Dear design office,

We are a small orthopaedic workshop. University groups ask us for a forearm prosthesis simulator, left: a device that a person with two sound arms straps over forearm and hand to practise with an electric artificial hand. Two skin electrodes open and close it. We would build about 20 a year, each to order.

It must suit adults with wrists up to 180 mm round, and its length must adjust by at least 35 mm without tools. The complete device may weigh 1.2 kg. The grip should lie no more than 320 mm ahead of the wearer's wrist, and the artificial palm may be 85 mm wide. It should look like a hand.

The fingertips must press with 100 N, hold 1 kg, take objects up to 80 mm and close from fully open in half a second. The grip must hold without drawing current, yet give way if someone pries fingers and thumb apart with 150 N.

The wearer turns the hand at the wrist by at least 150 degrees each way, and it stays where it is put. It must come off in seconds and fit our 50 mm wrist seats. Our electrodes measure 27 x 18 x 9.5 mm and run on 7.2 V, so the whole device should too. One charge should last 500 grasps, and the battery, to IEC 62133, must change without tools. We need an off switch that works with the hand fully dressed.

It is used indoors, on bare skin. Parts and labour should stay near 6,000 dollars. We have a machine shop and printers, but we cannot laminate, and our gear cutting stops at plain spur gears.

Kind regards,
The workshop

---

**1. Loads of a hand carried far ahead**
- The finger levers are about 72 mm and the thumb's 63 mm. One motor drives both, so 100 N of grip needs 100 x (0.072 + 0.063) = 13.5 N m at the finger shaft.
- The grip lies about 280 mm ahead of the wearer's wrist. At the longest setting, 1 kg there, the hand and the shell bend the link to the forearm with 10 x 0.375 + 5.3 x 0.31 + 3.2 x 0.15 = 5.9 N m, if the wrist straps take nothing.

**2. A way in for the wearer's own hand**
The wearer's hand lies under a shell with the artificial hand in line ahead of it. A closed tube would have to be 80 mm wide from its rear end on to let the knuckles through. The shell is therefore open toward thumb and palm, and closes to a ring only at its nose. Two leather straps hold the wrist. Laminate is ruled out, so the shell is printed solid in tough resin with a 3 mm wall.

**3. Length that one person can set**
A shell and cuff in one piece would need a new part for each arm. Instead a slotted bar slides between the forearm plate and two M5 knobs. The slot is 85 mm long overall; less the 40 mm pitch and one 5 mm stud, that gives 40 mm of travel, and its ends are the stops. Beside the slot the section is 14.5 x 3 mm, or 21.8 mm³, so 5.9 N m gives 271 MPa. Annealed stainless would take a set; hard-rolled 301 does not.

**4. Fast to close, strong to squeeze**
The motor runs at 13,000 rpm behind a 35:1 gearhead.
- With 550:1 in all, the fingers turn at 142 degrees/s and cover their 52 degrees in 0.37 s. Torque is then only 14 x 550 / 3035 = 2.5 N m, or 19 N of grip.
- With 3035:1 the grip is there, but closing takes 2 s.

Neither ratio does both, so the gearbox has two: 49:35 and 17:67 teeth, module 0.5. Two sprung cones drive from the fast wheel. Above about 0.15 N m they climb out and push three dogs into the slow wheel. This needs no actuator or sensor.

At the 3 A limit: 3 x 5.3 mN m x 3035 x 0.29 efficiency = 14 N m.

**5. A grip that holds by itself**
A spur train would need a separate brake. A one-start worm of module 1 on a 12 mm pitch diameter has a lead angle of 4.8 degrees, and locks down to a friction of about 0.08. The price is efficiency: the worm passes about 41%.

Its 22-tooth wheel carries most when the grip is pried open at 18 N m: 18 / 0.011 = 1,636 N. Over 8.6 mm of width the root stress is 1,636 / (8.6 x 1 x 0.33) = 577 MPa. Bronze allows roughly 100, so worm and wheel are case-hardened 16MnCr5. Two hard steels touching at a point would be overpressed, so the teeth are throated to wrap the worm. A plain spur hob cannot cut that; the gaps are ball-milled on five axes, and each wheel is lapped with its own worm.

**6. Fingers that give way**
A tolerance ring between wheel and shaft slips at 18 N m, above what the motor can give. That is 18 / 0.135 = 133 N between the tips. Index and middle finger are 3 mm plates of 7075-T6 on splines. A crossed bronze link with 12 mm cranks swings the thumb the opposite way. Ring and little finger are one steel wire held at the middle finger, because they need only follow.

**7. Everything inside the palm**
Motor and gearhead are 56 mm long. In line with the worm they would put the grip at 280 + 56 = 336 mm, beyond the limit. They lie beside the worm on the little-finger side instead, and the gearbox between wrist and palm joins the two. The palm comes out about 75 mm wide.

**8. A wrist that turns without twisting wires**
The 50 mm ring holds the hub by three unequal lugs, which pass at one angle only. Ball plungers click every 15 degrees. A dowel meets a sprung pin at 165 degrees each way; with the pin pulled, the hand turns on to 180 and comes off. A stud thread would need several turns to release. A five-pole coaxial plug carries supply and signals at any angle.

**9. Power and signals**
A bought 7.2 V, 800 mAh pack latches into a frame on the shell. Closing and opening take 0.74 s; allowing 1 s at 3 A, 500 grasps use 0.42 Ah. The board limits the motor current, and its latching switch is pressed through the skin on the back of the hand. Electrode leads run through eyes along the shell's far shoulder, with slack left for the 40 mm of travel.

**10. Cost at twenty a year**
No part needs a hardened mould tool. Shell, guards and battery frame are printed, and the silicone skins are pressed in printed moulds. The motor, bearings, electrodes, pack, plugs, knobs and plungers are bought.

**Making**
- Laser: bar, backing plate, fingers, thumb and link; bar and thumb are bent on the brake.
- Turning and milling: ring, hub, gearbox plates, worm block and shafts.
- Hobbing: four spur gears. Five-axis milling: the worm wheel only.
- Leather, foam and ABS: cut flat and shaped over forms.

**Assembly**
1. Fit posts, slow wheel, coupling and shift spring to the gear plate.
2. Build the worm into its block. Press the wheel up to the middle finger on the finger shaft, grease, close between hood and cheeks, and screw the cheeks to the gear plate.
3. Add motor, clutch and gears; close the box with guard and rear plate; screw on the wrist hub.
4. Fit index finger, thumb, link, wire and pads, then the board.
5. Check grip and holding, then draw on inner hand and glove.
6. Bond ring and battery frame into the shell; rivet bar and straps; glue the pads.
7. Clamp the cuff to the bar, plug in the leads, insert the hand, turn it half round and screw in the catch.

For service the hand comes off at the wrist, and the skins roll off. The latch pin is trapped once the battery frame is bonded, so a broken latch means cutting out the frame.

**Check against the brief**
- Length adjustment: met, 40 mm. Clamping force of the knobs: to be tested.
- Wrists to 180 mm, and comfort on bare skin: to be tested on wearers.
- Mass: to be tested; estimated at 1,050 g.
- Grip 320 mm ahead at most: met, about 280 mm. Palm: met, about 75 mm.
- 100 N: not yet met with the hand fully shut, and to be tested on every hand. The sum gives 104 N in mid-travel. Fully shut, the link asks about 8% more of the thumb's share, and the margin is gone before the skins take any torque. The slow gear's ratio must rise before release.
- 1 kg held: to be tested with the shell; the drive has ample torque, as at a friction of 0.3 the tips need 10 / (2 x 0.3) = 17 N.
- 80 mm objects: met; the pads open to about 125 mm, less some 10 mm of skin.
- Half a second: to be tested; 0.37 s is at free speed, before the skins' resistance. Above 0.15 x 22 x 0.41 = 1.4 N m that brings in the slow gear, and the skins must be softer or the shift spring stiffer.
- Holding without current: to be tested. It depends on friction, so the grease must contain no MoS2 or PTFE. If it creeps, the worm needs a smaller lead angle.
- Giving way below 150 N: to be tested; 133 N at the ring's nominal slip, whose spread the supplier must state.
- Wrist: met for 165 degrees each way and the 50 mm ring. Coming off in seconds: to be tested, since the pin's knob has to be reached inside the nose. Staying put with 1 kg held out sideways: to be tested; at their weakest the two plungers hold 2 x 12 x 0.0215 = 0.5 N m, and 1 kg about 33 mm off the axis asks 0.3.
- Supply and electrode size: met. 500 grasps: to be tested; the estimate is 0.42 of 0.8 Ah, plus 22 mA for as long as it is on.
- Battery change without tools: to be tested; the latch lies flush, and a fingernail has only its 1 mm slope to push it back by. Should it slip, the latch needs a lip. IEC 62133: to be confirmed by the pack's supplier.
- Off switch through the skin: to be tested. The button is level with its collar, and a finger must press it in 1.8 mm through 3 mm of silicone; otherwise the collar must come down.
- Hand-like look: met by the five-fingered, skin-coloured glove.
- 6,000 dollars: not costed; parts and hours must be priced before release. Printed parts, printed moulds and bought units serve it.

Trade-offs, and what they leave open:
- The worm wheel is the dearest gear; a gear shop with a matching hob could make it for less. Whether you have five axes is still to be asked.
- Steel-on-steel wear is untried, and the flank pressure counts on careful lapping. Open: the pressure must be worked out and a lapped pair run for wear.
- The worm overhangs its bearings; the front one sees an estimated 2 kN at full grip and 2.6 kN as the ring slips, still to be set against its rating.
- Repeated full-torque stalls against the open stop would tire the middle finger, so the controller must switch off on the rising current, which isn't in the model yet.

design.py (build123d, millimetres) builds the pieces and their assembly, and ends with product, the parts list, where each made piece names the folder of its shop programs. Its other words: bodies: what moves as one, the first standing still; joins: how the copies of a body hold; joints: a tree, each at 0 in the pose drawn; stops: copies that meet at the end of a range; loops: pins that close a linkage; couples: gears, screws, belts and cables; followers: pushed along until they touch; springs: their two ends; cables: drawn only; order: each copy with the way it comes from, and how far; show: about six seconds of the product at work; stands: false if it is held, hung or bolted down; mounted: what a wall, door or bench holds; bends: pressed aside as the other moves; limbs: a latch, tab or flap that bends as part of its piece; yearly: how many are made in a year; spec: the ratings, loads, sizes and flows of such a product; drives: what moves each axis; tools: tool points with their payload; tolerances: datums, sizes and fits that matter, by piece. Part 1 of 4:

FILE: design.py
"""Myoelectric forearm prosthesis simulator, left: a forearm cuff, a splint of adjustable length, an open hand shell
a quick-release wrist, and a single-motor hand under its inner hand and glove."""
import functools
import math
from collections import namedtuple
from itertools import accumulate, pairwise

from build123d import *


def polar(radius, degrees, about=(0, 0)):
    return about[0] + radius * math.cos(math.radians(degrees)), about[1] + radius * math.sin(math.radians(degrees))


# Sheet that is wrapped about X. Its middle runs round the rollers (y, z, radius; negative clockwise) from the angle start to the angle end.
# Each edge lies in a plane (x, lean along z, skew along y); the radii shrink by taper for each mm of x.
Wrap = namedtuple("Wrap", "rollers start end thick rear front taper", defaults=[0])

# Fits and fasteners
RUN, PRESS, DRIVE_FIT, BEARING_FIT, PRINT_PLAY, EDGE, SMALL_EDGE = 0.04, 0.02, 0.03, 0.01, 0.3, 0.3, 0.2
CLEAR = {2: 2.4, 2.5: 2.9, 3: 3.4, 4: 4.5, 5: 5.5}
TAP_DRILL = {2: 1.6, 2.5: 2.05, 3: 2.5, 4: 3.3, 5: 4.2}
SINK = 2.24  # countersink over thread diameter, ISO 10642

# Splint bar
BAR_W, BAR_T, BAR_RISE, BAR_BEND_R, BAR_CORNER_R = 20, 3, 8, 12, 6
BAR_REAR, BAR_FRONT = 108, 52
SPLINT_TRAVEL = 40
KNOB_D, KNOB_H, KNOB_STUD, KNOB_PITCH, KNOB_FRONT = 24, 10.5, 8, 40, -20.5
KNOBS = (KNOB_FRONT - KNOB_PITCH, KNOB_FRONT)
BAR_RIVETS, BAR_RIVET_D, BAR_RIVET_HOLE, BAR_RIVET_SINK = (9, 45), 4, 4.1, 6.7
BACKING_L, BACKING_T, BACKING_X = 50, 2, sum(BAR_RIVETS) / 2
STRIP_L, STRIP_W, STRIP_T, STRIP_X = 56, 11, 2, sum(KNOBS) / 2
STRIP_BOSS_D, STRIP_BOSS_H, STRIP_BOSS_HOLE = 8, 3.5, 8.5
STRIP_SCREWS = (STRIP_X - 9, STRIP_X + 9)
SLOT_X, SLOT_L = STRIP_X - SPLINT_TRAVEL / 2, KNOB_PITCH + SPLINT_TRAVEL - 0.5

# Forearm cuff: a cone that narrows toward the wrist
ARM_CONE, ARM_R, ARM_BACK = 6.5, 38, 112.5
ARM_FLAT = 6  # half the width of the flats on top and below
ARM_TAPER = math.tan(math.radians(ARM_CONE))
PLATE_T, LEATHER, TAB_T, FASTENER_T, LABEL_T, PAD_T, SEAT_T = 4, 2, 1, 1.5, 0.5, 3, 6
BAND_R = ARM_R + 1.5 * LEATHER
LAP_R = BAND_R + LEATHER + FASTENER_T
BAND_SAG = 1.5
BAND_CREST_R = 36
BAND_CREST = ARM_R + BAR_T + KNOB_H + LEATHER / 2 + 0.6 - BAND_CREST_R
CUFF_REAR = (-49, -0.18, 0)
STITCH, STITCH_EDGE, THREAD_D = 4.5, 2.5, 0.6


def far(r, z=0):
    return ARM_FLAT, z, r


def near(r, z=0):
    return -ARM_FLAT, z, r


def knee(angle, z=0):
    """Where a band's end climbs onto its own first turn."""
    return *polar(LAP_R - 25 + 0.2, angle, (ARM_FLAT, z)), 25


def inset(plane, by):
    return plane[0] + by, *plane[1:]


PLATE = Wrap([far(ARM_R - PLATE_T / 2), near(ARM_R - PLATE_T / 2)], 12, 168, PLATE_T, CUFF_REAR, (78, 1.22, 0), ARM_TAPER)
FILLER, ARM_PAD = (Wrap([far(r), near(r)], 16, 164, thick, inset(CUFF_REAR, 4), (68, 1.22, 0), ARM_TAPER)
                   for r, thick in ((ARM_R - PLATE_T - STRIP_T / 2, STRIP_T), (ARM_R - PLATE_T - STRIP_T - PAD_T / 2, PAD_T)))
SLEEVE = Wrap([near(ARM_R + LEATHER / 2), far(ARM_R + LEATHER / 2)], 148, 32, LEATHER, inset(CUFF_REAR, 1), (84, -0.1, 0), ARM_TAPER)
REAR_BAND = Wrap([far(BAND_R), near(BAND_R), far(BAND_R), knee(-32), far(LAP_R)], -22, 34, LEATHER, (-48, -0.02, -0.11), (-1, 0.11, 0.01), ARM_TAPER)
FRONT_BAND = Wrap([far(BAND_R, -BAND_SAG), far(BAND_CREST_R, BAND_CREST), near(BAND_CREST_R, BAND_CREST), near(BAND_R, -BAND_SAG), far(BAND_R, -BAND_SAG), knee(-46, -BAND_SAG), far(LAP_R, -BAND_SAG)],
                  -36, 16, LEATHER, (48, 0.19, 0.06), (89, 0.19, 0.06), ARM_TAPER)
REAR_BAND_TAPE = Wrap([far((BAND_R + LAP_R) / 2)], -20, 30, FASTENER_T, inset(REAR_BAND.rear, 4), inset(REAR_BAND.front, -4), ARM_TAPER)
FRONT_BAND_TAPE = Wrap([far((BAND_R + LAP_R) / 2, -BAND_SAG)], -34, 12, FASTENER_T, inset(FRONT_BAND.rear, 4), inset(FRONT_BAND.front, -4), ARM_TAPER)
LABEL_UP = (LEATHER + LABEL_T) / 2
REAR_LABEL = Wrap([far(BAND_R + LABEL_UP), near(BAND_R + LABEL_UP)], 60, 142, LABEL_T, inset(REAR_BAND.rear, 1), inset(REAR_BAND.front, -3), ARM_TAPER)
FRONT_LABEL = Wrap([far(BAND_CREST_R + LABEL_UP, BAND_CREST), near(BAND_CREST_R + LABEL_UP, BAND_CREST)], 65, 145, LABEL_T, inset(FRONT_BAND.rear, 9), inset(FRONT_BAND.front, -11), ARM_TAPER)
ELECTRODE, ELECTRODE_X, ELECTRODE_DROP = (27, 18, 9.5), 20, 17
SEAT_R = ARM_R - ARM_TAPER * ELECTRODE_X
SEAT = Wrap([(-13.1, side * 10, 9.1) for side in (-1, 1)], -36, 36, SEAT_T, (-21, 0, 0), (21, 0, 0))
SEAT_WINDOW = (ELECTRODE[0] - 0.8, ELECTRODE[1] - 0.8)

# Hand shell, about the wearer's wrist. Rows: x, centre y and z, half the flat across and upright, corner radius. Widths
WRIST_R, WRIST_FLAT, SHELL_T, SHELL_REAR, BAR_SEAT = 28, 8, 3, -34, 0.5
KNUCKLES = (5, 6, 13, 3, 30)
SHELL_LINING = (20, 52)  # the wall over the wrist is thicker by the backing plate, and fades out between these x
SHELL_ROWS = [(SHELL_REAR, 0, 0, WRIST_FLAT, 0, WRIST_R), (20, 0, 0, WRIST_FLAT, 0, WRIST_R), (52, *KNUCKLES), (88, *KNUCKLES), (110, 3, 6, 7, 1.5, 30), (128, 0.5, 3.3, 1.5, 0, 29.3), (148, 0, 0.7, 0, 0, 28.5)]
THUMB_EDGE = [(-40, -6), (-10, -5), (14, 2), (40, 4), (80, 5.5), (105, 4.5), (116, 0.5), (123, -7), (128, -17), (131, -32)]
PALM_EDGE = [(-40, 21), (15, 22), (45, 23), (70, 17), (100, 5), (116, -6), (129, -19)]  # seen at 45 degrees from below
SHELL_WINDOW, SHELL_WINDOW_AT = (43, 17, 6), (109.5, 5.3)
LEAD_HOLE_D, LEAD_HOLE_X, LEAD_HOLE_ANGLE = 9, -13.5, 143
LEAD_EYE_X, LEAD_EYE_ANGLE, LEAD_EYE_R = -20.5, 156, 32.5
SHOULDER, SHOULDER_EYES, EYE_OUT = 48, (56, 84), 2.2  # eyes for the electrode leads
EYE_D, EYE_BORE, EYE_T = 8.4, 5.6, 2
NOSE_LABEL = (19, 14)
NOSE_LABEL_AT = Plane((118.5, 24.3, -10.5), x_dir=(1, -0.33, 0), z_dir=(-0.29, -0.88, 0.38)).location

# Wrist straps
LOOP_WIRE, LOOP_H, LOOP_R = 2, 7.5, 2
REAR_STRAP_W, FRONT_STRAP_W, FRONT_LOOP_W = 16, 20, 22
STRAP_R, TAB_R, TAB_FOLD, STRAP_FOLD = WRIST_R + LEATHER / 2, WRIST_R + TAB_T / 2, (LOOP_WIRE + TAB_T) / 2, 1.5 * LEATHER
WRIST_NEAR, WRIST_FAR = (-WRIST_FLAT, 0), (WRIST_FLAT, 0)
REAR_LOOP_TOP, FRONT_LOOP_TOP = (polar(TAB_R + TAB_FOLD + 0.1, angle, WRIST_NEAR) for angle in (168, 158))
REAR_LOOP_HANG, FRONT_LOOP_HANG = 244, 228
REAR_FOLD = polar(LEATHER - LOOP_WIRE / 2, 275, polar(LOOP_H, REAR_LOOP_HANG, REAR_LOOP_TOP))
REAR_STRAP_EDGE, FRONT_STRAP_EDGE = (-26.5, -0.15, 0.14), (-5.5, -0.2, 0.16)
REAR_TAB_X, FRONT_TAB_X, TAB_RIVET, STRAP_RIVET = -23.5, -0.5, 141, 32
RIVET_HEAD_D, RIVET_HEAD_T, RIVET_D, RIVET_SAG = 9, 0.6, 3, 0.25
UNDER = (-10, -4)
UNDER_R = 27
RETURN_R = UNDER_R + LEATHER + FASTENER_T
REAR_STRAP = Wrap([(*WRIST_FAR, -STRAP_R), (*UNDER, -UNDER_R), (*REAR_FOLD, STRAP_FOLD), (*UNDER, RETURN_R), (*WRIST_FAR, RETURN_R + STRAP_R - UNDER_R)], 48, 310, LEATHER, REAR_STRAP_EDGE, inset(REAR_STRAP_EDGE, REAR_STRAP_W))
STRAP_FACING = Wrap([(*UNDER, RETURN_R + LEATHER), (*WRIST_FAR, RETURN_R + LEATHER + STRAP_R - UNDER_R)], 190, 308, LEATHER, REAR_STRAP.rear, REAR_STRAP.front)
REAR_STRAP_TAPE = Wrap([(*UNDER, (UNDER_R + RETURN_R) / 2), (*WRIST_FAR, (RETURN_R - UNDER_R) / 2 + STRAP_R)], 205, 305, FASTENER_T, inset(REAR_STRAP.rear, 1), inset(REAR_STRAP.front, -1))
OVER_R = STRAP_R + LEATHER + FASTENER_T
FRONT_STRAP = Wrap([(*WRIST_FAR, -STRAP_R), (*UNDER, -UNDER_R), (*FRONT_LOOP_TOP, -(TAB_FOLD + (TAB_T + LEATHER) / 2)), (*WRIST_NEAR, -OVER_R - 0.2), (*WRIST_FAR, -OVER_R)], 48, -25, LEATHER, FRONT_STRAP_EDGE, inset(FRONT_STRAP_EDGE, FRONT_STRAP_W))
FRONT_FACING = Wrap([(*UNDER, UNDER_R + LEATHER), (*WRIST_FAR, STRAP_R + LEATHER)], 230, 308, LEATHER, FRONT_STRAP.rear, FRONT_STRAP.front)
FRONT_STRAP_TAPE = Wrap([(*WRIST_FAR, (STRAP_R + OVER_R) / 2)], -22, 22, FASTENER_T, inset(FRONT_STRAP.rear, 1), inset(FRONT_STRAP.front, -1))
REAR_TAB, FRONT_TAB = (Wrap([(*WRIST_NEAR, TAB_R), (*top, -TAB_FOLD), (*WRIST_NEAR, -TAB_R - TAB_T - 0.05)], 114, 116, TAB_T, (x - w / 2, 0, 0), (x + w / 2, 0, 0))
                       for top, x, w in ((REAR_LOOP_TOP, REAR_TAB_X, REAR_STRAP_W), (FRONT_LOOP_TOP, FRONT_TAB_X, FRONT_STRAP_W)))
PAD_R = WRIST_R - SHELL_T - PAD_T / 2
WRIST_PAD = Wrap([(side * WRIST_FLAT, -BACKING_T, PAD_R) for side in (1, -1)], -9, 191, PAD_T, (-39, 0.05, 0), (19, 0, 0))
KNUCKLE_FAR, KNUCKLE_NEAR = ((KNUCKLES[0] + side * KNUCKLES[2], KNUCKLES[1] + KNUCKLES[3]) for side in (1, -1))
KNUCKLE_R = KNUCKLES[4] - SHELL_T
HAND_PAD = Wrap([(*KNUCKLE_FAR, KNUCKLE_R - PAD_T / 2), (*KNUCKLE_NEAR, KNUCKLE_R - PAD_T / 2)], 48, 132, PAD_T, (52, 0, 0), (88, 0, 0))
SLING_R = 13
FINGER_STRAP = Wrap([(*KNUCKLE_NEAR, KNUCKLE_R - LEATHER / 2), (KNUCKLE_NEAR[0] - KNUCKLE_R + LEATHER / 2 + SLING_R, 3, SLING_R), (KNUCKLE_FAR[0] + KNUCKLE_R - LEATHER / 2 - SLING_R, 5, SLING_R), (*KNUCKLE_FAR, KNUCKLE_R - LEATHER / 2)],
                    136, 44, LEATHER, (57, 0, 0), (81, 0, 0))

# Battery, about the middle of its face
FRAME_L, FRAME_W, FLANGE_T, TUB_L, TUB_W, TUB_H, TUB_WALL = 74, 29, 2.5, 71, 27, 17, 1.4
PACK_L, PACK_W, PACK_H, PACK_X = 58, 23.5, 15.3, 0.7
PACK_REAR, PACK_FRONT = PACK_X - PACK_L / 2, PACK_X + PACK_L / 2
LATCH_W, LATCH_T, LATCH_TAB, LATCH_SWING, LATCH_PIN_D, LATCH_GAP = 19.5, 2.2, (1.6, 8, 1.6), 9, 2, 2.2
LATCH_PIVOT = (PACK_REAR - 2.3, 0, -12.8)
LATCH_STOP, LATCH_STOP_Z = (1, 1.5, 3), -3  # two lugs keep the latch upright while the pack is out
LATCH_SPRING_D, LATCH_SPRING_WIRE, LATCH_SPRING_COILS, LATCH_SPRING_FREE, LATCH_SPRING_L, LATCH_SPRING_Z = 3, 0.4, 5, 6, 4.6, -6.5
EJECTOR_D, EJECTOR_H, EJECTOR_X = 9, 0.8, PACK_REAR + 9
LUG, LUG_Z = (1.2, 8, 1.2), -3
CONTACT_Z, CONTACT_SCREWS, CONTACT_BODY, CONTACT_FLANGE, BATTERY_PLUG, COUPLER_L = -7.5, (-8, 8), (7, 4), 2.4, (8, 5.5, 4), 13

# Quick-release wrist, along the hand's axis from the glove's cuff
RING_D, RING_REAR, RING_FRONT, RING_FLOOR = 50, -6, 8, -2.5  # laminating ring 50
RING_BORE, RING_GROOVE_D, RING_GROOVE, RING_LIP = 30, 36.8, 4, 4
NOSE_END, SPIGOT_D, SPIGOT_END = -1, 54, 4
# Each lug is too high or too long for the other two notches: angle, radius of its tip, degrees of arc
WRIST_LUGS, LUG_W, LUG_FILLET, LUG_PLAY, WRIST_PLAY = [(90, 17.3, 16), (190, 18.2, 2), (310, 16.4, 38)], 5, 1.8, 0.25, 0.1
DETENTS, DETENT_R, DIMPLE_D, PLUNGER_D, PLUNGER_L, BALL_D = 24, 21.5, 2.2, 4, 11, 3
HUB_REAR, HUB_FLANGE = RING_FRONT - RING_LIP - WRIST_PLAY - 3.5, RING_FRONT + WRIST_PLAY
HUB_STEPS = [(2 * max(tip for _, tip, _ in WRIST_LUGS), 3.5), (RING_BORE - 0.12, RING_LIP + 2 * WRIST_PLAY), (48, 2), (45, 2.9)]
HUB_SCREWS, HUB_SEAT, HUB_SEAT_D = [polar(10, a) for a in (30, 125, -125, -30)], 6.8, 6
# A dowel in the hub meets the pin of an indexing plunger, one detent short of the half turn at which the lugs come free
CATCH_R, CATCH_D, CATCH_OUT, CATCH_STROKE, CATCH_THREAD, CATCH_BODY, CATCH_KNOB, WRIST_DOWEL_L = 11.5, 3, 2.4, 3, 6, (7, 9), (11, 6), 8
WRIST_TURN = round(180 - 2 * math.degrees(math.asin(CATCH_D / 2 / CATCH_R)))
COAX_D, COAX_L, COAX_LIP, COAX_PIN, COAX_FLOAT = 12, 6.5, (7, 0.8), 5, 0.3
COAX_HEAD, COAX_PILOT, COAX_NECK, PANEL_NUT, COAX_SOCKET_R = (13, 8), 8, 7, (10, 2), 3.5
LEAD_PLUG, LEAD_PLUG_X = (8, 4, 2.6), (-8.3, -11.7)
LEAD_WAY, LEAD_WAY_D, LEAD_WAY_DEEP = (8.75, 15.2), 3, 3.5

# Two-speed gearbox, which shifts by its load
WORM_Y, MODULE, BACKLASH = -8, 0.5, 0.06
FAST_TEETH, SLOW_TEETH = (49, 35), (17, 67)  # pinion, wheel
MOTOR_Y = WORM_Y + MODULE * sum(FAST_TEETH) / 2
BOX_PLATE_T, BOX_GAP = 4, 15
REAR_PLATE_X = HUB_REAR + sum(length for _, length in HUB_STEPS)
BOX_REAR = REAR_PLATE_X + BOX_PLATE_T
BOX_FRONT = BOX_REAR + BOX_GAP
CHASSIS_X = BOX_FRONT + BOX_PLATE_T
POSTS, POST_D, POST_PILOT_D, POST_PILOT = [(3.5, -16.5), (14, -15.6), (14, 15.6), (3.5, 16.5)], 5, 4, 1.5
POST_SEAT, POST_THREAD = POST_PILOT + 0.2, 6.5
POST_STEPS = [(POST_PILOT_D - PRESS, POST_PILOT), (POST_D, BOX_GAP), (POST_PILOT_D - PRESS, POST_PILOT)]
GUARD_T, GUARD_GAP, GUARD_PLAY = 1, 0.5, 0.2
WHEEL_BEARING, LAY_BEARING, SEAT_LIP = (8, 12, 3.5), (3, 7, 3), 0.75  # MR128 and 683
SHIFT_D, SHIFT_TRAVEL, SHIFT_HEX, GEAR_GAP, DISC_GAP, DOG_GAP = 5, 1.8, 4, 0.5, 0.3, 0.2
FAST_W, SLOW_W, DISC_D, DISC_T = 3, 3.5, 25, 2.5
# Two cones in the fast wheel's detents carry 0.15 N m. More torque lifts them out, and so puts three dogs into the slow wheel.
# The cones are unevenly spaced, and drop back only once in a turn
CONES, CONE_R, CONE_D, CONE_H, CONE_PILOT = (0, 155), 5.3, 4.2, 1.6, 1.5
DOGS, DOG_R, DOG_D, DOG_L, DOG_SHANK, DOG_HOLES, DOG_HOLE = 3, 10, 3, 1.8, 2.5, 9, 5
CONE_STEPS, DOG_STEPS = ([head, (DOG_SHANK + PRESS, DISC_T - 0.1)] for head in ((CONE_D, CONE_H + DISC_GAP), (DOG_D, DOG_L)))
DISC_X = BOX_REAR + GEAR_GAP + FAST_W + DISC_GAP
SLOW_X, SLOW_BEARING_X = DISC_X + DISC_T + DOG_L + DOG_GAP, BOX_FRONT + 1.5
# Dogs that land between its holes push the slow wheel ahead against a light spring, until the next holes come round
SLOW_FLOAT, FLOAT_SPRING_D, FLOAT_SPRING_WIRE, FLOAT_SPRING_COILS, FLOAT_SPRING_FREE, SNAP_WIRE = SHIFT_TRAVEL + DOG_GAP, 9, 0.4, 2, 12, 0.8
FLOAT_SPRING_L = SLOW_BEARING_X - SLOW_X - SLOW_W
FAST_WHEEL_STEPS = [(MODULE * (FAST_TEETH[1] + 2), FAST_W), (9, GEAR_GAP), (WHEEL_BEARING[0] + BEARING_FIT / 2, WHEEL_BEARING[2])]
SLOW_WHEEL_STEPS = [(MODULE * (SLOW_TEETH[1] + 2), SLOW_W), (WHEEL_BEARING[0] - RUN, FLOAT_SPRING_L + WHEEL_BEARING[2]), (WHEEL_BEARING[0] - SNAP_WIRE, SNAP_WIRE), (WHEEL_BEARING[0] - RUN, 0.8)]
COUPLING_X, SHIFT_REAR = SLOW_X + sum(length for _, length in SLOW_WHEEL_STEPS) + DOG_GAP, REAR_PLATE_X + 0.5
SHIFT_STEPS = [(SHIFT_D - RUN, DISC_X - SHIFT_REAR), (DISC_D, DISC_T), (SHIFT_D - RUN, COUPLING_X - DISC_X - DISC_T), (4.5, 3)]
COUPLING_STEPS, COUPLING_SLOT, COUPLING_BORE, WORM_TANG = [(12.4, 1), (9, 7.1)], (3.6, 4.9), 13, 3.5
COUPLING_L, BOSS_FLOOR = sum(length for _, length in COUPLING_STEPS), SLOW_BEARING_X + WHEEL_BEARING[2] + 0.7
PINION_HOLES, PINION_BORE = (5, 4, 7.3), 6  # count, diameter, radius
LAY_STEPS = [(LAY_BEARING[0] + BEARING_FIT / 2, LAY_BEARING[2]), (4, GEAR_GAP), (PINION_BORE + DRIVE_FIT, FAST_W), (7.2, 4.5), (MODULE * (SLOW_TEETH[0] + 2), 6.7)]
LAY_REAR = BOX_REAR - LAY_BEARING[2]
LAY_L, LAY_BORE_L, SET_SCREW_Z = sum(length for _, length in LAY_STEPS), 11, 9.3
MOTOR_D, GEARHEAD_L, MOTOR_L, MOTOR_PILOT, MOTOR_SHAFT_D, MOTOR_SHAFT_L, MOTOR_FLAT = 19, 22, 34, (10, 1), 4, 14.5, 1.5
MOTOR_SCREWS, MOTOR_HOLE = [polar(7.5, a) for a in (0, 90, 270)], 6

# Chassis, worm and digits, in the hand's side view
BLOCK_W, BLOCK_H, BOSS_L, CHEEK_T, CHEEK_THREAD = 16, 24, 12, 3, 6.5
BLOCK_X, BLOCK_L, BLOCK_CORNER = 58, 20, 4
BOSS_SCREWS = [(CHASSIS_X + 4.5, z) for z in (8.6, -8.6)]
BLOCK_SCREWS, BOSS_DOWEL, BLOCK_DOWEL, DOWEL_D = [(64.5, 8.4), (71.5, 8.4), (71.5, -8.4)], (45.3, -9.2), (65.5, -8.7), 3
FINGER_PIVOT, THUMB_PIVOT = (87, 17), (74, -16)
WORM_MODULE, WORM_PITCH_D, WHEEL_TEETH, WORM_BACKLASH = 1, 12, 22, 0.06
WORM_LEAD = math.pi * WORM_MODULE
NEEDLE, THRUST, WORM_WASHER, NUT_T, NUT_PITCH = (8, 12, 10), (8, 16, 5), (8.1, 14, 1.5), 4, 0.75  # bore, outside, length
WORM_STEPS = [(7, 4.4), (8, 4.8), (6.8, 1.6), (NEEDLE[0], 23.7), (7.7, 0.8), (9.3, 2), (WORM_PITCH_D + 2 * WORM_MODULE, 10.4)]
WORM_X, NUT_X = COUPLING_X + COUPLING_L + SHIFT_TRAVEL - WORM_STEPS[0][1], BLOCK_X - THRUST[2] - NUT_T
WORM_L, WORM_EDGE, WORM_NOSE = sum(length for _, length in WORM_STEPS), 0.5, 1.2
SHIFT_SPRING_D, SHIFT_SPRING_WIRE, SHIFT_SPRING_COILS, SHIFT_SPRING_FREE, SHIFT_SPRING_L = 11.5, 1, 3.5, 15.6, NUT_X - COUPLING_X - COUPLING_STEPS[0][1]
WHEEL_W, WHEEL_L, WHEEL_BORE, WHEEL_HUB_D, WHEEL_FILLET, DRUM_D = 8.6, 12, 14, 19, 0.5, 12.5
WHEEL_PITCH_R, WORM_CENTRES = WORM_MODULE * WHEEL_TEETH / 2, FINGER_PIVOT[1]
WHEEL_R, HOOD_T, HOOD_GAP, HOOD_PEG = WHEEL_PITCH_R + WORM_MODULE, 0.7, 0.3, (80, 0, 5)
DIGIT_T, LINK_T = 3, 2
SPLINE_LOBES, SPLINE_D, SPLINE_ROOT_D, LOBE_R, FLUTE_R = 8, 9.9, 8.1, 1, 1.1
ULNAR_Y, RADIAL_Y = WORM_Y + BLOCK_W / 2 + CHEEK_T, WORM_Y - BLOCK_W / 2
MIDDLE_Y, INDEX_Y = ULNAR_Y - CHEEK_T - 0.5, RADIAL_Y - CHEEK_T - 1.2
# The wheel's throat stays over the worm: its hub seats on the middle finger, and the radial bush holds the shaft within SHAFT_FLOAT each way
WHEEL_SEAT, SHAFT_FLOAT = MIDDLE_Y - DIGIT_T - WORM_Y, 0.05
WHEEL_STEPS = [(WHEEL_HUB_D, WHEEL_SEAT - WHEEL_W / 2), (2 * WHEEL_R, WHEEL_W), (WHEEL_HUB_D, WHEEL_L - WHEEL_SEAT - WHEEL_W / 2)]
RADIAL_BUSH_L = RADIAL_Y - INDEX_Y - SHAFT_FLOAT
THUMB_SHIM, THUMB_FLANGE_T = (8.1, 14, 1), 2  # DIN 988
THUMB_BUSH_L, THUMB_BUSH_Y = THUMB_FLANGE_T + DIGIT_T + THUMB_SHIM[2], INDEX_Y - DIGIT_T - THUMB_FLANGE_T
ULNAR_BUSH, RADIAL_BUSH, THUMB_BUSH = (8, 10, CHEEK_T), (10, 12, RADIAL_BUSH_L, 15, RADIAL_BUSH_L - CHEEK_T), (6, 8, THUMB_BUSH_L, 10, THUMB_FLANGE_T)  # bore, outside, length, flange across and thick
DRUM_L = MIDDLE_Y - DIGIT_T - RADIAL_Y - SHAFT_FLOAT
FINGER_SHAFT_STEPS = [(ULNAR_BUSH[0] - RUN, ULNAR_Y - MIDDLE_Y), (SPLINE_D, DIGIT_T), (DRUM_D, DRUM_L), (RADIAL_BUSH[0] - RUN, RADIAL_Y - INDEX_Y + SHAFT_FLOAT), (SPLINE_D, DIGIT_T - 0.2)]
FINGER_SHAFT_THREAD = 10
CRANK, FINGER_CRANK_ANGLE, THUMB_CRANK_ANGLE, LINK_PIN_D, LINK_EYE = 12, 193, 29, 4, 4.2
FINGER_CRANK, THUMB_CRANK = polar(CRANK, FINGER_CRANK_ANGLE, FINGER_PIVOT), polar(CRANK, THUMB_CRANK_ANGLE, THUMB_PIVOT)
LINK_L = math.dist(FINGER_CRANK, THUMB_CRANK)
LINK_PIN_STEPS = [(6, 0.8), (LINK_PIN_D + PRESS, DIGIT_T), (LINK_PIN_D - RUN, LINK_T + 0.3), (3.2, 0.7), (LINK_PIN_D - RUN, 1)]
THUMB_PIN_STEPS = [(8, 1), (THUMB_BUSH[0] - RUN, ULNAR_Y - THUMB_BUSH_Y + 0.1), (5, 0.8), (THUMB_BUSH[0] - RUN, 1.2)]
GRIP_SHUT, GRIP_OPEN = -16, 36
# The middle finger lands flat at both ends of its travel: its lower edge on a lug of the ulnar cheek, and its tail on the worm block
STOP_LUG, STOP_LUG_AT, STOP_LUG_H, STOP_H, TAIL_L, TAIL_R = (6, 4), 8.5, 3, DIGIT_T + 0.5, 12.3, 1.2
BRIDGE, BRIDGE_PILOT_D, WIRE_D, WIRE_SEAT, WIRE_R = (103, 19), 4.5, 2, 7, 2.7
BRIDGE_STEPS = [(5.5, MIDDLE_Y - DIGIT_T - INDEX_Y), (BRIDGE_PILOT_D + PRESS, DIGIT_T)]
BRIDGE_BORE, BRIDGE_CORE, BRIDGE_THREAD = WIRE_D + 0.1, 9, 7
TANG_R, PAD_D, PAD_L, PAD_SOCKET = 2.2, 7.6, 12, 9
TAIL_FILLET, THUMB_FILLET = 4, 2.5
INDEX_LINE = [(*FINGER_PIVOT, 7.6), (104, 19.2, 5.2), (117, 17.4, 3.8), (130, 13.3, 3.6), (143.5, 0.7, 3), (146.8, -3.3, TANG_R), (151.2, -10, TANG_R)]
MIDDLE_LINE = [(*FINGER_PIVOT, 8.5), (105, 19, 6), (120, 15.5, 5), (135, 11.2, 4.5), (149, -3.6, 3.5), (151.7, -8.5, TANG_R), (155.2, -15.5, TANG_R)]
INDEX_HOLES = [(110.5, 18.3, 4), (117, 17.3, 3), (123.5, 15.3, 3), (130, 13.1, 3)]
WIRE_HOLE = (111, 17.6)
MIDDLE_HOLES = [(119.5, 15.6, 5), (127.5, 13.3, 4.5), (135, 11, 4), (141, 4.8, 3)]
THUMB_DROP, THUMB_BEND_X, THUMB_BEND, THUMB_BEND_R, THUMB_BEND_K = 32.7, 22, 10, 12, 0.5
THUMB_LINE = [(0, 0, 8), (19, 0, 5.1), (26, 0, 5.1), (50, 0, 4), (56, 0, TANG_R), (64, 0, TANG_R)]
THUMB_HOLES = [(36, 0, 4), (42.5, 0, 3.5), (48.5, 0, 3)]
WIRE_PATH = [(BRIDGE[0], MIDDLE_Y - WIRE_SEAT, BRIDGE[1]), (BRIDGE[0], 4, BRIDGE[1]), (107, 13.5, 12), (136, 13.5, 3.5), (136, 19.5, 3.5), (106, 19.5, 10), (106, 30.7, 3.5), (134, 30.7, -2.8), (134, 36.3, -2.8),
             (108, 36.3, 2.5), (109, 23, 12.5), (WIRE_HOLE[0], 8, WIRE_HOLE[1]), (WIRE_HOLE[0], MIDDLE_Y - DIGIT_T - 1.5, WIRE_HOLE[1])]

# Control board under the back of the hand
BOARD_L, BOARD_W, BOARD_T, BOARD_X, LINER_T = 32, 32, 1.2, 56, 0.5
BOARD_SCREWS = [(45, WORM_Y), (68, WORM_Y)]
BOARD_HOLES = [(x - BOARD_X, y) for x, y in BOARD_SCREWS]
BOARD_Z = BLOCK_H / 2 + LINER_T
COVER_H, COVER_T, COVER_POST_D, COVER_SEAT = 5, 1, 5.4, 2
SOCKET_DEEP, SOCKET_H, SOCKET_PITCH, PLUG_OUT = 6, 2, 1.5, 2
SOCKETS = {"wrist": (-7, BOARD_W / 2 - 1, 90, 5), "motor": (BOARD_L / 2 - 1, 10, 0, 2)}  # mouth x, y, the way it faces, poles
SWITCH_AT, SWITCH_H, SWITCH_BODY, BUTTON_D, SWITCH_TRAVEL = (5, 0), 9, (12, 8, 5), 4.5, 1.8

# Glove and inner hand. Wrist rows: x, y from and to, z from and to, fullness. Widths
GLOVE_T, INNER_T, CUFF_X, COLLAR_GRIP = 1.2, 1.8, -0.8, 0.2
WRIST_ROWS = [(-7, -29.4, 29.4, -29.4, 29.4, 2), (CUFF_X, -28.4, 28.4, -28.4, 28.4, 2), (12, -30, 30.4, -26.5, 26.6, 2.15), (25, -30.2, 30.7, -23.8, 24.8, 2.6), (41, -30.4, 31, -23.9, 25, 2.6)]
# Palm rows: fourteen points round the hand, over the back from the thumb's side; the gap is the thumb's root
PALM_ROWS = [
    [(56, -25, 19), (56, -14, 25), (56, 1, 26.5), (56, 15, 24), (56, 26, 17), (56, 32, 6), (56, 32, -5), (56, 27, -15), (56, 16, -22), (56, 4, -25), (56, -10, -26.5), (56, -24, -23), (55, -31, -8), (56, -31, 8)],
    [(72, -27, 21), (72, -14, 28.2), (72, 3, 28.2), (72, 18, 23.5), (72, 30, 16), (72, 36, 5), (72, 36, -6), (72, 30, -15), (72, 19, -21), (72, 8, -25), (70, -6, -30), (69, -24, -29), (67, -33, -11), (70, -33, 8)],
    [(85, -28, 24), (85, -13, 33), (87, 5, 31.3), (87, 21, 23), (87, 33, 15), (87, 39, 4), (87, 39, -5), (87, 33, -12), (87, 21, -15), (87, 10, -17), (87, 0, -22), None, (80, -33, -9), (82, -33, 9)],
    [(95, -28, 26), (97, -13, 33.5), (100, 6, 31), (100, 23, 22), (100, 35, 14), (100, 41, 5), (100, 41, -3), (101, 35, -8), (102, 22, -8), (102, 9, -7), (100, -5, -8), (97, -18, -6), (91, -30, -4), (93, -31, 12)],
    [(104, -27, 27), (107, -12, 30), (112, 7.5, 25), (113, 25, 15), (110, 37, 10), (110, 41, 4), (110, 41, -2), (111, 36, -6), (113, 25, -3), (112, 8, 2), (107, -11, 8), (102, -24, 9), (101, -30, 14), (103, -31, 21)],
]
WEBS = [[(113, -12, 24), (113, -12, 14)], [(118, 7.5, 17), (118, 7.5, 8)], [(118, 25, 9), (118, 25, 2)]]
# Digits: centre x, y, z, half width and half height, from root to tip
DIGITS = {
    "index": [(116, -22, 18, 8.8, 8.2), (124, -22, 15.5, 8.6, 7.4), (131, -22, 13, 8.8, 7.6), (138, -22, 6, 8.2, 6.9), (145.5, -22, -1, 8, 7.3), (150, -22, -9, 7.8, 7.1), (154.5, -22, -14, 6.2, 5.6), (157, -22, -17, 3.4, 3.2)],
    "middle": [(122, -2, 15.5, 8.8, 9.4), (129, -2, 13, 8.8, 8.6), (136, -2, 10.5, 9, 9), (143, -2, 3, 8.4, 8), (150, -2, -5, 8.2, 8), (154, -2, -14, 8, 7.7), (157.5, -2, -19.5, 6.2, 6), (160, -2, -22.5, 3.4, 3.2)],
    "ring": [(124, 16.5, 7.5, 8, 8.8), (130, 16.5, 6, 8, 8), (136, 16.5, 3.5, 8.2, 8.2), (143, 16.5, -2, 7.6, 7.5), (149, 16, -7.5, 7.5, 7.4), (154, 16, -12.5, 7.2, 7), (158, 15.5, -16, 5.7, 5.5), (160, 15.5, -18, 3.4, 3.2)],
    "little": [(122, 33.5, 0.5, 7.4, 7.5), (128, 33.5, -0.5, 7.3, 7), (134, 33.5, -3, 7.4, 7.2), (140, 33, -6, 7, 6.6), (145, 32.5, -9, 6.9, 6.8), (150, 32, -12.5, 6.7, 6.5), (154, 31.5, -15, 5.4, 5.2), (156, 31.5, -16.5, 3.4, 3.2)],
    "thumb": [(90, -18, -26.5, 13, 11.3), (99, -18, -32.5, 11.5, 9.2), (107, -17.5, -37.5, 10.3, 8.9), (114, -17, -41.5, 10.5, 8.9), (121, -16, -46, 10, 9), (127, -15, -49.5, 9.5, 8.9), (132, -14, -53, 7.3, 7), (134.5, -14, -55, 3.6, 3.6)],
}

# Where the main frames lie
SHELL = Pos(0, 0, 81.7)
BAR_CORNER = Pos(-33, 0, WRIST_R + BAR_SEAT)
BAR = SHELL * BAR_CORNER * Rot(0, -BAR_RISE, 0)
ARM_IN_BAR = Pos(-ARM_BACK, 0, 0) * Rot(0, -ARM_CONE, 0) * Pos(0, 0, -ARM_R)
ARM = BAR * ARM_IN_BAR
NOSE = Pos(141, 0, 1.5) * Rot(0, 7, 0)
HAND = SHELL * NOSE
POD = Pos(59.5, -54, 23.3) * Rot(0, -2.3, 0) * Rot(82, 0, 0)
BATTERY = SHELL * POD
ALONG_X, FLIP = Plane.YZ.location, Rot(180, 0, 0)
BOTTOM, TOP = (Align.CENTER, Align.CENTER, Align.MIN), (Align.CENTER, Align.CENTER, Align.MAX)


# ---------------------------------------------------------------- Sketches and forms that several pieces use


def tangent(a, b):
    """The angle of the normal, to the right of travel, of the straight from circle a to circle b."""
    return math.atan2(b[1] - a[1], b[0] - a[0]) - math.acos((a[2] - b[2]) / math.dist(a[:2], b[:2]))


def sweep_round(circle, begin, end):
    way = math.copysign(1, circle[2])
    return circle, begin, begin + way * (way * (end - begin) % math.tau)


def belt(circles):
    """The face inside a belt that runs anticlockwise round the circles (x, y, radius; negative for a hollow)."""
    normals = [tangent(circles[k - 1], c) for k, c in enumerate(circles)]
    spans = [sweep_round(c, normals[k], normals[(k + 1) % len(circles)]) for k, c in enumerate(circles)]
    points = [[polar(c[2], math.degrees(t), c) for t in (a, (a + b) / 2, b)] for c, a, b in spans]
    return Face(Wire([e for k, p in enumerate(points) for e in (Edge.make_line(points[k - 1][2], p[0]), Edge.make_three_point_arc(*p))]))


def tapering(line):
    """The faces of a bar whose half width follows the circles along it."""
    return [belt([a, b]) for a, b in pairwise(line)]


def lathe_outline(steps, start=0, edge=EDGE):
    """(radius, z) along the outside of a turned piece of (diameter, length) steps, with its end edges broken."""
    ends = list(accumulate((length for _, length in steps), initial=start))
    points = [(d / 2, z) for (d, _), span in zip(steps, pairwise(ends)) for z in span]
    (r0, z0), (r1, z1) = points[0], points[-1]
    return [(r0 - edge, z0), (r0, z0 + edge), *points[1:-1], (r1, z1 - edge), (r1 - edge, z1)] if edge else points


def turned(steps, start=0, edge=EDGE):
    """The half section of a turned piece, to revolve about Z."""
    points = lathe_outline(steps, start, edge)
    return Face(Wire.make_polygon([(r, 0, z) for r, z in ((0, points[0][1]), *points, (0, points[-1][1]))]))


def lead_in(d):
    """What a chamfer takes off the mouth of a hole that runs down from z = 0."""
    return Solid.make_cone(d / 2 + EDGE, d / 2 - EDGE, 2 * EDGE, Plane((0, 0, 0), z_dir=(0, 0, -1)))


def gear_face(module, teeth, backlash):
    """Involute teeth of 20 degrees, the first on +X."""
    pitch, angle = module * teeth / 2, math.radians(20)
    base, root, tip = pitch * math.cos(angle), pitch - 1.25 * module, pitch + module
    involute = lambda a: math.tan(a) - a
    half = lambda r: math.degrees((math.pi * module / 2 - backlash) / (2 * pitch) + involute(angle) - involute(math.acos(min(base / r, 1))))
    radii, edges = (root, pitch - 0.1 * module, tip), []
    for middle in (360 * k / teeth for k in range(teeth)):
        up, down = ([polar(r, middle + side * half(r)) for r in radii] for side in (-1, 1))
        edges += [Edge.make_three_point_arc(*up), Edge.make_three_point_arc(up[2], polar(tip, middle), down[2]), Edge.make_three_point_arc(*down[::-1]),
                  Edge.make_three_point_arc(down[0], polar(root, middle + 180 / teeth), polar(root, middle + 360 / teeth - half(root)))]
    return Face(Wire(edges))


def bent_wire(points, radius):
    """The centre line of a wire that is bent at each of the inner points."""
    points, edges = [Vector(p) for p in points], []
    last = points[0]
    for before, corner, after in zip(points, points[1:], points[2:]):
        a, b = (corner - before).normalized(), (after - corner).normalized()
        half = math.radians(a.get_angle(b)) / 2
        begin, end = corner - a * radius * math.tan(half), corner + b * radius * math.tan(half)
        edges += [Edge.make_line(last, begin), Edge.make_three_point_arc(begin, corner + (b - a).normalized() * radius * (1 / math.cos(half) - 1), end)]
        last = end
    return Wire([*edges, Edge.make_line(last, points[-1])])


def wrap_arcs(wrap):
    """Each roller of a wrap, with the angles of the sheet's normal where it runs on and off."""
    between = [tangent(a, b) for a, b in pairwise(wrap.rollers)]
    start, end = (math.radians(angle) + math.pi * (roller[2] < 0) for angle, roller in ((wrap.start, wrap.rollers[0]), (wrap.end, wrap.rollers[-1])))
    return [sweep_round(*span) for span in zip(wrap.rollers, [start, *between], [*between, end])]


def wrap_point(wrap, roller, angle, plane, out=0):
    """Where the sheet meets an edge's plane at that angle on a roller; out is the height over its middle."""
    c, s = math.cos(angle), math.sin(angle)
    y, z = roller[0] + roller[2] * c, roller[1] + roller[2] * s
    x = (plane[0] + plane[1] * z + plane[2] * y) / (1 + wrap.taper * (plane[1] * s + plane[2] * c))
    return Vector(x, y - wrap.taper * x * c, z - wrap.taper * x * s) + Vector(wrap.taper, c, s).normalized() * out


def wrapped(wrap):
    """The solid of a wrapped sheet, with its edges square to it."""
    corners = [(wrap.rear, -wrap.thick / 2), (wrap.front, -wrap.thick / 2), (wrap.front, wrap.thick / 2), (wrap.rear, wrap.thick / 2)]
    runs = []
    for roller, a, b in wrap_arcs(wrap):
        steps = max(4, math.ceil(abs(b - a) / 0.15))
        sections = [[wrap_point(wrap, roller, a + (b - a) * k / steps, *c) for c in corners] for k in range(steps + 1)]
        runs += [[runs[-1][-1], sections[0]], sections] if runs else [sections]
    faces = [Face(Wire.make_polygon(end)) for end in (runs[0][0], runs[-1][-1])]
    for run in runs:
        rails = [Edge.make_spline(list(points), parameters=list(range(len(run)))) for points in zip(*run)]
        faces += [Face.make_surface_from_curves(rails[k - 1], rails[k]) for k in range(4)]
    return Solid(Shell(faces))


def on_wrist(x, angle, radius):
    """A place on the round of the shell's wrist, with Z pointing outward."""
    centre = WRIST_NEAR if angle > 90 else WRIST_FAR
    return Plane((x, *polar(radius, angle, centre)), x_dir=(1, 0, 0), z_dir=(0, *polar(1, angle))).location


def strap_middle(strap, angle):
    y, z = polar(STRAP_R, angle, WRIST_FAR)
    return (strap.rear[0] + strap.front[0]) / 2 + strap.rear[1] * z + strap.rear[2] * y


TAB_RIVETS = [on_wrist(x, TAB_RIVET, WRIST_R - SHELL_T) for x in (REAR_TAB_X, FRONT_TAB_X + 2.5)]
STRAP_RIVETS = [on_wrist(strap_middle(strap, STRAP_RIVET), STRAP_RIVET, WRIST_R - SHELL_T) for strap in (REAR_STRAP, FRONT_STRAP)]
STRAP_HOLES = [place * Pos(0, 0, -1.5) for place in STRAP_RIVETS]
BACKING_DEEP = BAR_SEAT + SHELL_T + BACKING_T
BAR_RIVET_PLACES = [BAR_CORNER * Pos(x, 0, -BACKING_DEEP) for x in BAR_RIVETS]
BACKING = BAR_CORNER * Pos(BACKING_X, 0, -BACKING_DEEP)
PLATE_HOLES = [(ARM_IN_BAR.inverse() * Pos(x, 0, 0), d) for xs, d in ((KNOBS, STRIP_BOSS_HOLE), (STRIP_SCREWS, CLEAR[3])) for x in xs]
FILLER_WINDOW, FILLER_SLOT = ARM_IN_BAR.inverse() * Pos(STRIP_X, 0, -PLATE_T), (STRIP_L + 1, STRIP_W + 0.6)


def shell_row(x):
    """The shell's sizes at x, faired between its rows."""
    rates = [[(v - u) / (b[0] - a[0]) for u, v in zip(a, b)] for a, b in pairwise(SHELL_ROWS)]
    slopes = [rates[0], *([2 * p * q / (p + q) if p * q > 0 else 0 for p, q in zip(a, b)] for a, b in pairwise(rates)), rates[-1]]
    k = max(sum(row[0] < x for row in SHELL_ROWS[:-1]) - 1, 0)
    h = SHELL_ROWS[k + 1][0] - SHELL_ROWS[k][0]
    t = (x - SHELL_ROWS[k][0]) / h
    return [(1 + 2 * t) * (1 - t) ** 2 * a + t * (1 - t) ** 2 * h * p + t * t * (3 - 2 * t) * b + t * t * (t - 1) * h * q for a, b, p, q in zip(SHELL_ROWS[k], SHELL_ROWS[k + 1], slopes[k], slopes[k + 1])]


def on_shoulder(x, angle, out):
    """A point that stands out over the shell's far shoulder."""
    _, y, z, wide, high, r = shell_row(x)
    return x, *polar(r + out, angle, (y + wide, z + high))

def shell_form(wall, lining=0):
    """The hand shell as a closed tube, less wall, and lowered by lining at the wrist: a loft through even steps between its rows."""
    first, last, sections = SHELL_ROWS[0][0] - wall, SHELL_ROWS[-1][0], []
    for at in (first + (last - first) * k / 24 for k in range(25)):
        _, y, z, wide, high, r = shell_row(at)
        fade = min(max((at - SHELL_LINING[0]) / (SHELL_LINING[1] - SHELL_LINING[0]), 0), 1)
        r, z, quarter = r - wall, z - lining * (1 + math.cos(math.pi * fade)) / 2, []
        for s in ((high + math.pi * r / 2 + wide) * (i + 0.5) / 8 for i in range(8)):
            turn = min(max((s - high) / r, 0), math.pi / 2)
            quarter.append((wide + r * math.cos(turn) - max(s - high - math.pi * r / 2, 0), min(s, high) + r * math.sin(turn)))
        half = quarter + [(-u, v) for u, v in quarter[::-1]]
        points = [(at, y + way * v, z - way * u) for way in (1, -1) for v, u in ((v, -u) for v, u in half)]
        sections.append(Wire([Edge.make_spline(points[24:] + points[:24], periodic=True, parameters=list(range(33)))]))
    return Solid.make_loft(sections)


def mix(*terms):
    """The weighted mean of points, given as (weight, point)."""
    total = sum(w for w, _ in terms)
    return tuple(sum(w * p[i] for w, p in terms) / total for i in range(3))


@functools.cache
def hand_cage():
    """Points on the glove's outside, the four-sided panels between them, and the row behind the cuff."""
    points, panels = [], []

    def ring(places):
        numbers = iter(range(len(points), len(points) + len(places)))
        points.extend(p for p in places if p)
        return [next(numbers) if p else None for p in places]

    def bridge(a, b):
        panels.extend(q for k in range(len(a)) if None not in (q := (a[k - 1], b[k - 1], b[k], a[k])))

    def oval(x, y0, y1, z0, z1, fullness):
        full = lambda v: math.copysign(abs(v) ** (2 / fullness), v)
        return [(x, (y0 + y1 + (y1 - y0) * full(c)) / 2, (z0 + z1 + (z1 - z0) * full(s)) / 2) for c, s in (polar(1, 90 + (2 - k) * 360 / 14) for k in range(14))]

    rows = [ring(oval(*r)) for r in WRIST_ROWS] + [ring(r) for r in PALM_ROWS]
    for a, b in pairwise(rows):
        bridge(a, b)
    rear, side, web, last = rows[-4:]
    walls = [(last[13], last[12]), *(ring(w) for w in WEBS), (last[5], last[6])]
    roots = [[last[k], last[k + 1], *walls[k + 1], last[10 - k], last[11 - k], *walls[k][::-1]] for k in range(4)]
    roots.append([web[11], web[10], side[10], rear[10], rear[11], rear[12], side[12], web[12]])
    for (name, sections), loop in zip(DIGITS.items(), roots):
        centres = [Vector(s[:3]) for s in sections]
        turns = [polar(1, (90 if name == "thumb" else 112.5) - 45 * k) for k in range(8)]
        for k, (*_, wide, high) in enumerate(sections):
            along = (centres[min(k + 1, len(centres) - 1)] - centres[max(k - 1, 0)]).normalized()
            up = along.cross(Vector(0, 1, 0)).normalized()
            following = ring([tuple(centres[k] + Vector(0, wide * c, 0) + up * (high * s)) for c, s in turns])
            bridge(loop, following)
            loop = following
        tip = ring([tuple(centres[-1] + along * (high / 4))])[0]
        panels.extend((loop[k - 1], tip, loop[k + 1], loop[k]) for k in range(0, 8, 2))
    return points, panels, set(rows[0])


@functools.cache
def hand_skin(depth):
    """The smooth skin that lies depth under the glove's outside, open at the cuff: one bicubic patch to a panel."""
    points, panels, behind = hand_cage()
    corners = {v: [q[k:] + q[:k] for q in panels for k in range(4) if q[k] == v] for v in range(len(points)) if v not in behind}

    def inner(cage, c):
        return mix((len(corners[c[0]]), cage[c[0]]), (2, cage[c[1]]), (1, cage[c[2]]), (2, cage[c[3]]))

    def corner(cage, v):
        return mix(*((1, inner(cage, c)) for c in corners[v]))

    def edge(cage, v, w):
        return mix(*((1, inner(cage, c)) for c in corners[v] if w in (c[1], c[3])))

    def through(targets):
        cage = list(targets)
        for _ in range(12):
            cage = [mix((1, p), (1, targets[v]), (-1, corner(cage, v))) if v in corners else p for v, p in enumerate(cage)]
        return cage

    def inward(cage, v):
        if points[v][0] <= WRIST_ROWS[-2][0]:
            return -Vector(0, *points[v][1:]).normalized()
        here = Vector(corner(cage, v))
        return sum(((Vector(edge(cage, v, c[3])) - here).cross(Vector(edge(cage, v, c[1])) - here) for c in corners[v]), Vector()).normalized()

    outside = through(points)
    cage = through([tuple(Vector(p) + inward(outside, v) * depth) for v, p in enumerate(points)])
    faces = []
    for a, b, c, d in (q for q in panels if not behind & set(q)):
        at = [inner(cage, q) for q in ((a, b, c, d), (b, c, d, a), (c, d, a, b), (d, a, b, c))]
        faces.append(Face.make_bezier_surface([
            [corner(cage, a), edge(cage, a, d), edge(cage, d, a), corner(cage, d)], [edge(cage, a, b), at[0], at[3], edge(cage, d, c)],
            [edge(cage, b, a), at[1], at[2], edge(cage, c, d)], [corner(cage, b), edge(cage, b, c), edge(cage, c, b), corner(cage, c)]]))
    return faces


@functools.cache
def skin_from(depth, x):
    """The faces of that skin forward of x, and its rim there."""
    plane, faces = Plane.YZ.offset(x), []
    for face in hand_skin(depth):
        xs = [v.X for v in face.vertices()]
        if max(xs) > x:
            faces.append(face if min(xs) > x else face.split(plane, Keep.TOP))
    return faces, Wire([e for f in faces if f.center().X < x + 20 for e in f.edges() if all(abs(v.X - x) < 1e-3 for v in e.vertices())])


def hand_form(depth, x):
    """The solid hand inside that skin, forward of x."""
    faces, rim = skin_from(depth, x)
    return Solid(Shell([*faces, Face(rim)]))


def thumb_swing(grip):
    """How far the link opens the thumb when the fingers open by grip."""
    pin = polar(CRANK, FINGER_CRANK_ANGLE + grip, FINGER_PIVOT)
    span = math.dist(pin, THUMB_PIVOT)
    toward = math.atan2(pin[1] - THUMB_PIVOT[1], pin[0] - THUMB_PIVOT[0])
    return THUMB_CRANK_ANGLE - math.degrees(toward - math.acos((span ** 2 + CRANK ** 2 - LINK_L ** 2) / (2 * span * CRANK)))


# ---------------------------------------------------------------- Forearm cuff and splint


def make_wrap(wrap, holes=(), hole_d=RIVET_D):
    """A leather, fabric or foam part, with holes at the places given."""
    with BuildPart() as part:
        add(wrapped(wrap))
        for place in holes:
            with Locations(place):
                Cylinder(hole_d / 2, 14, mode=Mode.SUBTRACT)
    return part.part


def make_forearm_plate():
    with BuildPart() as plate:
        add(wrapped(PLATE))
        for place, d in PLATE_HOLES:
            with Locations(place):
                if d == CLEAR[3]:
                    CounterSinkHole(d / 2, SINK * 3 / 2, 6, 90)
                else:
                    Hole(d / 2, 6)
    return plate.part


def make_pad_filler():
    """A firm layer round the nut strip, so that the pad lies level over it."""
    with BuildPart() as filler:
        add(wrapped(FILLER))
        with BuildSketch(FILLER_WINDOW):
            SlotOverall(*FILLER_SLOT)
        extrude(amount=2 * STRIP_T, both=True, mode=Mode.SUBTRACT)
    return filler.part


def make_forearm_pad():
    return make_wrap(ARM_PAD)


def make_sleeve():
    return make_wrap(SLEEVE)


def make_rear_band():
    return make_wrap(REAR_BAND)


def make_front_band():
    return make_wrap(FRONT_BAND)


def make_rear_label():
    return make_wrap(REAR_LABEL)


def make_front_label():
    return make_wrap(FRONT_LABEL)


def make_electrode_seat():
    with BuildPart() as seat:
        add(wrapped(SEAT))
        with BuildSketch(Plane.XZ):
            Rectangle(*SEAT_WINDOW)
        extrude(amount=SEAT_T + 2, mode=Mode.SUBTRACT)
    return seat.part


def make_electrode():
    """Its back lies on z = 0; three contacts face the skin, and the gain dial is sunk in the back."""
    length, width, height = ELECTRODE
    with BuildPart() as electrode:
        with BuildSketch():
            RectangleRounded(length, width, 2)
        extrude(amount=height - 0.6)
        chamfer(electrode.edges().group_by(Axis.Z)[0], 1.2)
        with Locations(Plane.XY.offset(height - 0.6)), GridLocations(8.5, 0, 3, 1):
            Box(5, 12, 0.6, align=BOTTOM)
        with Locations((-6, 0, 0)):
            Cylinder(2.5, 0.6, align=BOTTOM, mode=Mode.SUBTRACT)
    return electrode.part


def make_nut_strip():
    """Two bosses reach up into the forearm plate and lengthen the knobs' threads."""
    with BuildPart() as strip:
        with BuildSketch():
            SlotOverall(STRIP_L, STRIP_W)
        extrude(amount=STRIP_T)
        with Locations(*[(x - STRIP_X, 0, STRIP_T) for x in KNOBS]):
            Cylinder(STRIP_BOSS_D / 2, STRIP_BOSS_H, align=BOTTOM)
        for xs, d in ((KNOBS, 5), (STRIP_SCREWS, 3)):
            with Locations(*[(x - STRIP_X, 0) for x in xs]):
                Hole(d / 2)
    return strip.part


def make_splint_bar():
    """The underside's corner is the origin; the slotted leg runs back and down from it."""
    slotted = Plane(Rot(0, -BAR_RISE, 0))
    with BuildPart() as bar:
        with BuildSketch(Plane.XZ) as side:
            rear, up = polar(BAR_REAR, 180 + BAR_RISE), polar(BAR_T, 90 + BAR_RISE)
            Polygon(rear, (0, 0), (BAR_FRONT, 0), (BAR_FRONT, BAR_T), (-BAR_T * math.tan(math.radians(BAR_RISE / 2)), BAR_T), (rear[0] + up[0], rear[1] + up[1]), align=None)
            for y, radius in ((0, BAR_BEND_R), (BAR_T, BAR_BEND_R + BAR_T)):
                fillet(side.vertices().sort_by_distance((0, y, 0))[0], radius)
        extrude(amount=BAR_W / 2, both=True)
        fillet([e for e in bar.edges() if abs(e.length - BAR_T) < 1e-3 and abs(e.center().X) > 20], BAR_CORNER_R)
        with BuildSketch(slotted):
            with Locations((SLOT_X, 0)):
                SlotCenterToCenter(SLOT_L, CLEAR[5])
        extrude(amount=6, both=True, mode=Mode.SUBTRACT)
        with Locations(*[(x, 0, BAR_T) for x in BAR_RIVETS]):
            Hole(BAR_RIVET_HOLE / 2)
    return bar.part


def backing_blank(play=0):
    with BuildSketch() as blank:
        RectangleRounded(BACKING_L + play, BAR_W + play, BAR_CORNER_R)
    return blank.sketch


def make_backing_plate():
    """The shell is clamped between it and the bar; the rivets are set flush in its underside."""
    with BuildPart() as plate:
        extrude(backing_blank(), BACKING_T)
        with Locations(*[Pos(x - BACKING_X, 0) * Rot(180, 0, 0) for x in BAR_RIVETS]):
            CounterSinkHole(BAR_RIVET_HOLE / 2, BAR_RIVET_SINK / 2, counter_sink_angle=90)
    return plate.part


def make_knob():
    with BuildPart() as knob:
        with BuildSketch(Plane.XZ) as side:
            Polygon((0, 0), (5.5, 0), (5.5, 2), (KNOB_D / 2, 2), (KNOB_D / 2, KNOB_H - 2.5), (6, KNOB_H), (0, KNOB_H), align=None)
            fillet(side.vertices().group_by(Axis.X)[-1], 3)
        revolve()
        with PolarLocations(KNOB_D / 2 + 1.5, 4, 45):
            Cylinder(5.5, KNOB_H, align=BOTTOM, mode=Mode.SUBTRACT)
        Cylinder(2.5, KNOB_STUD, align=TOP)
    return knob.part
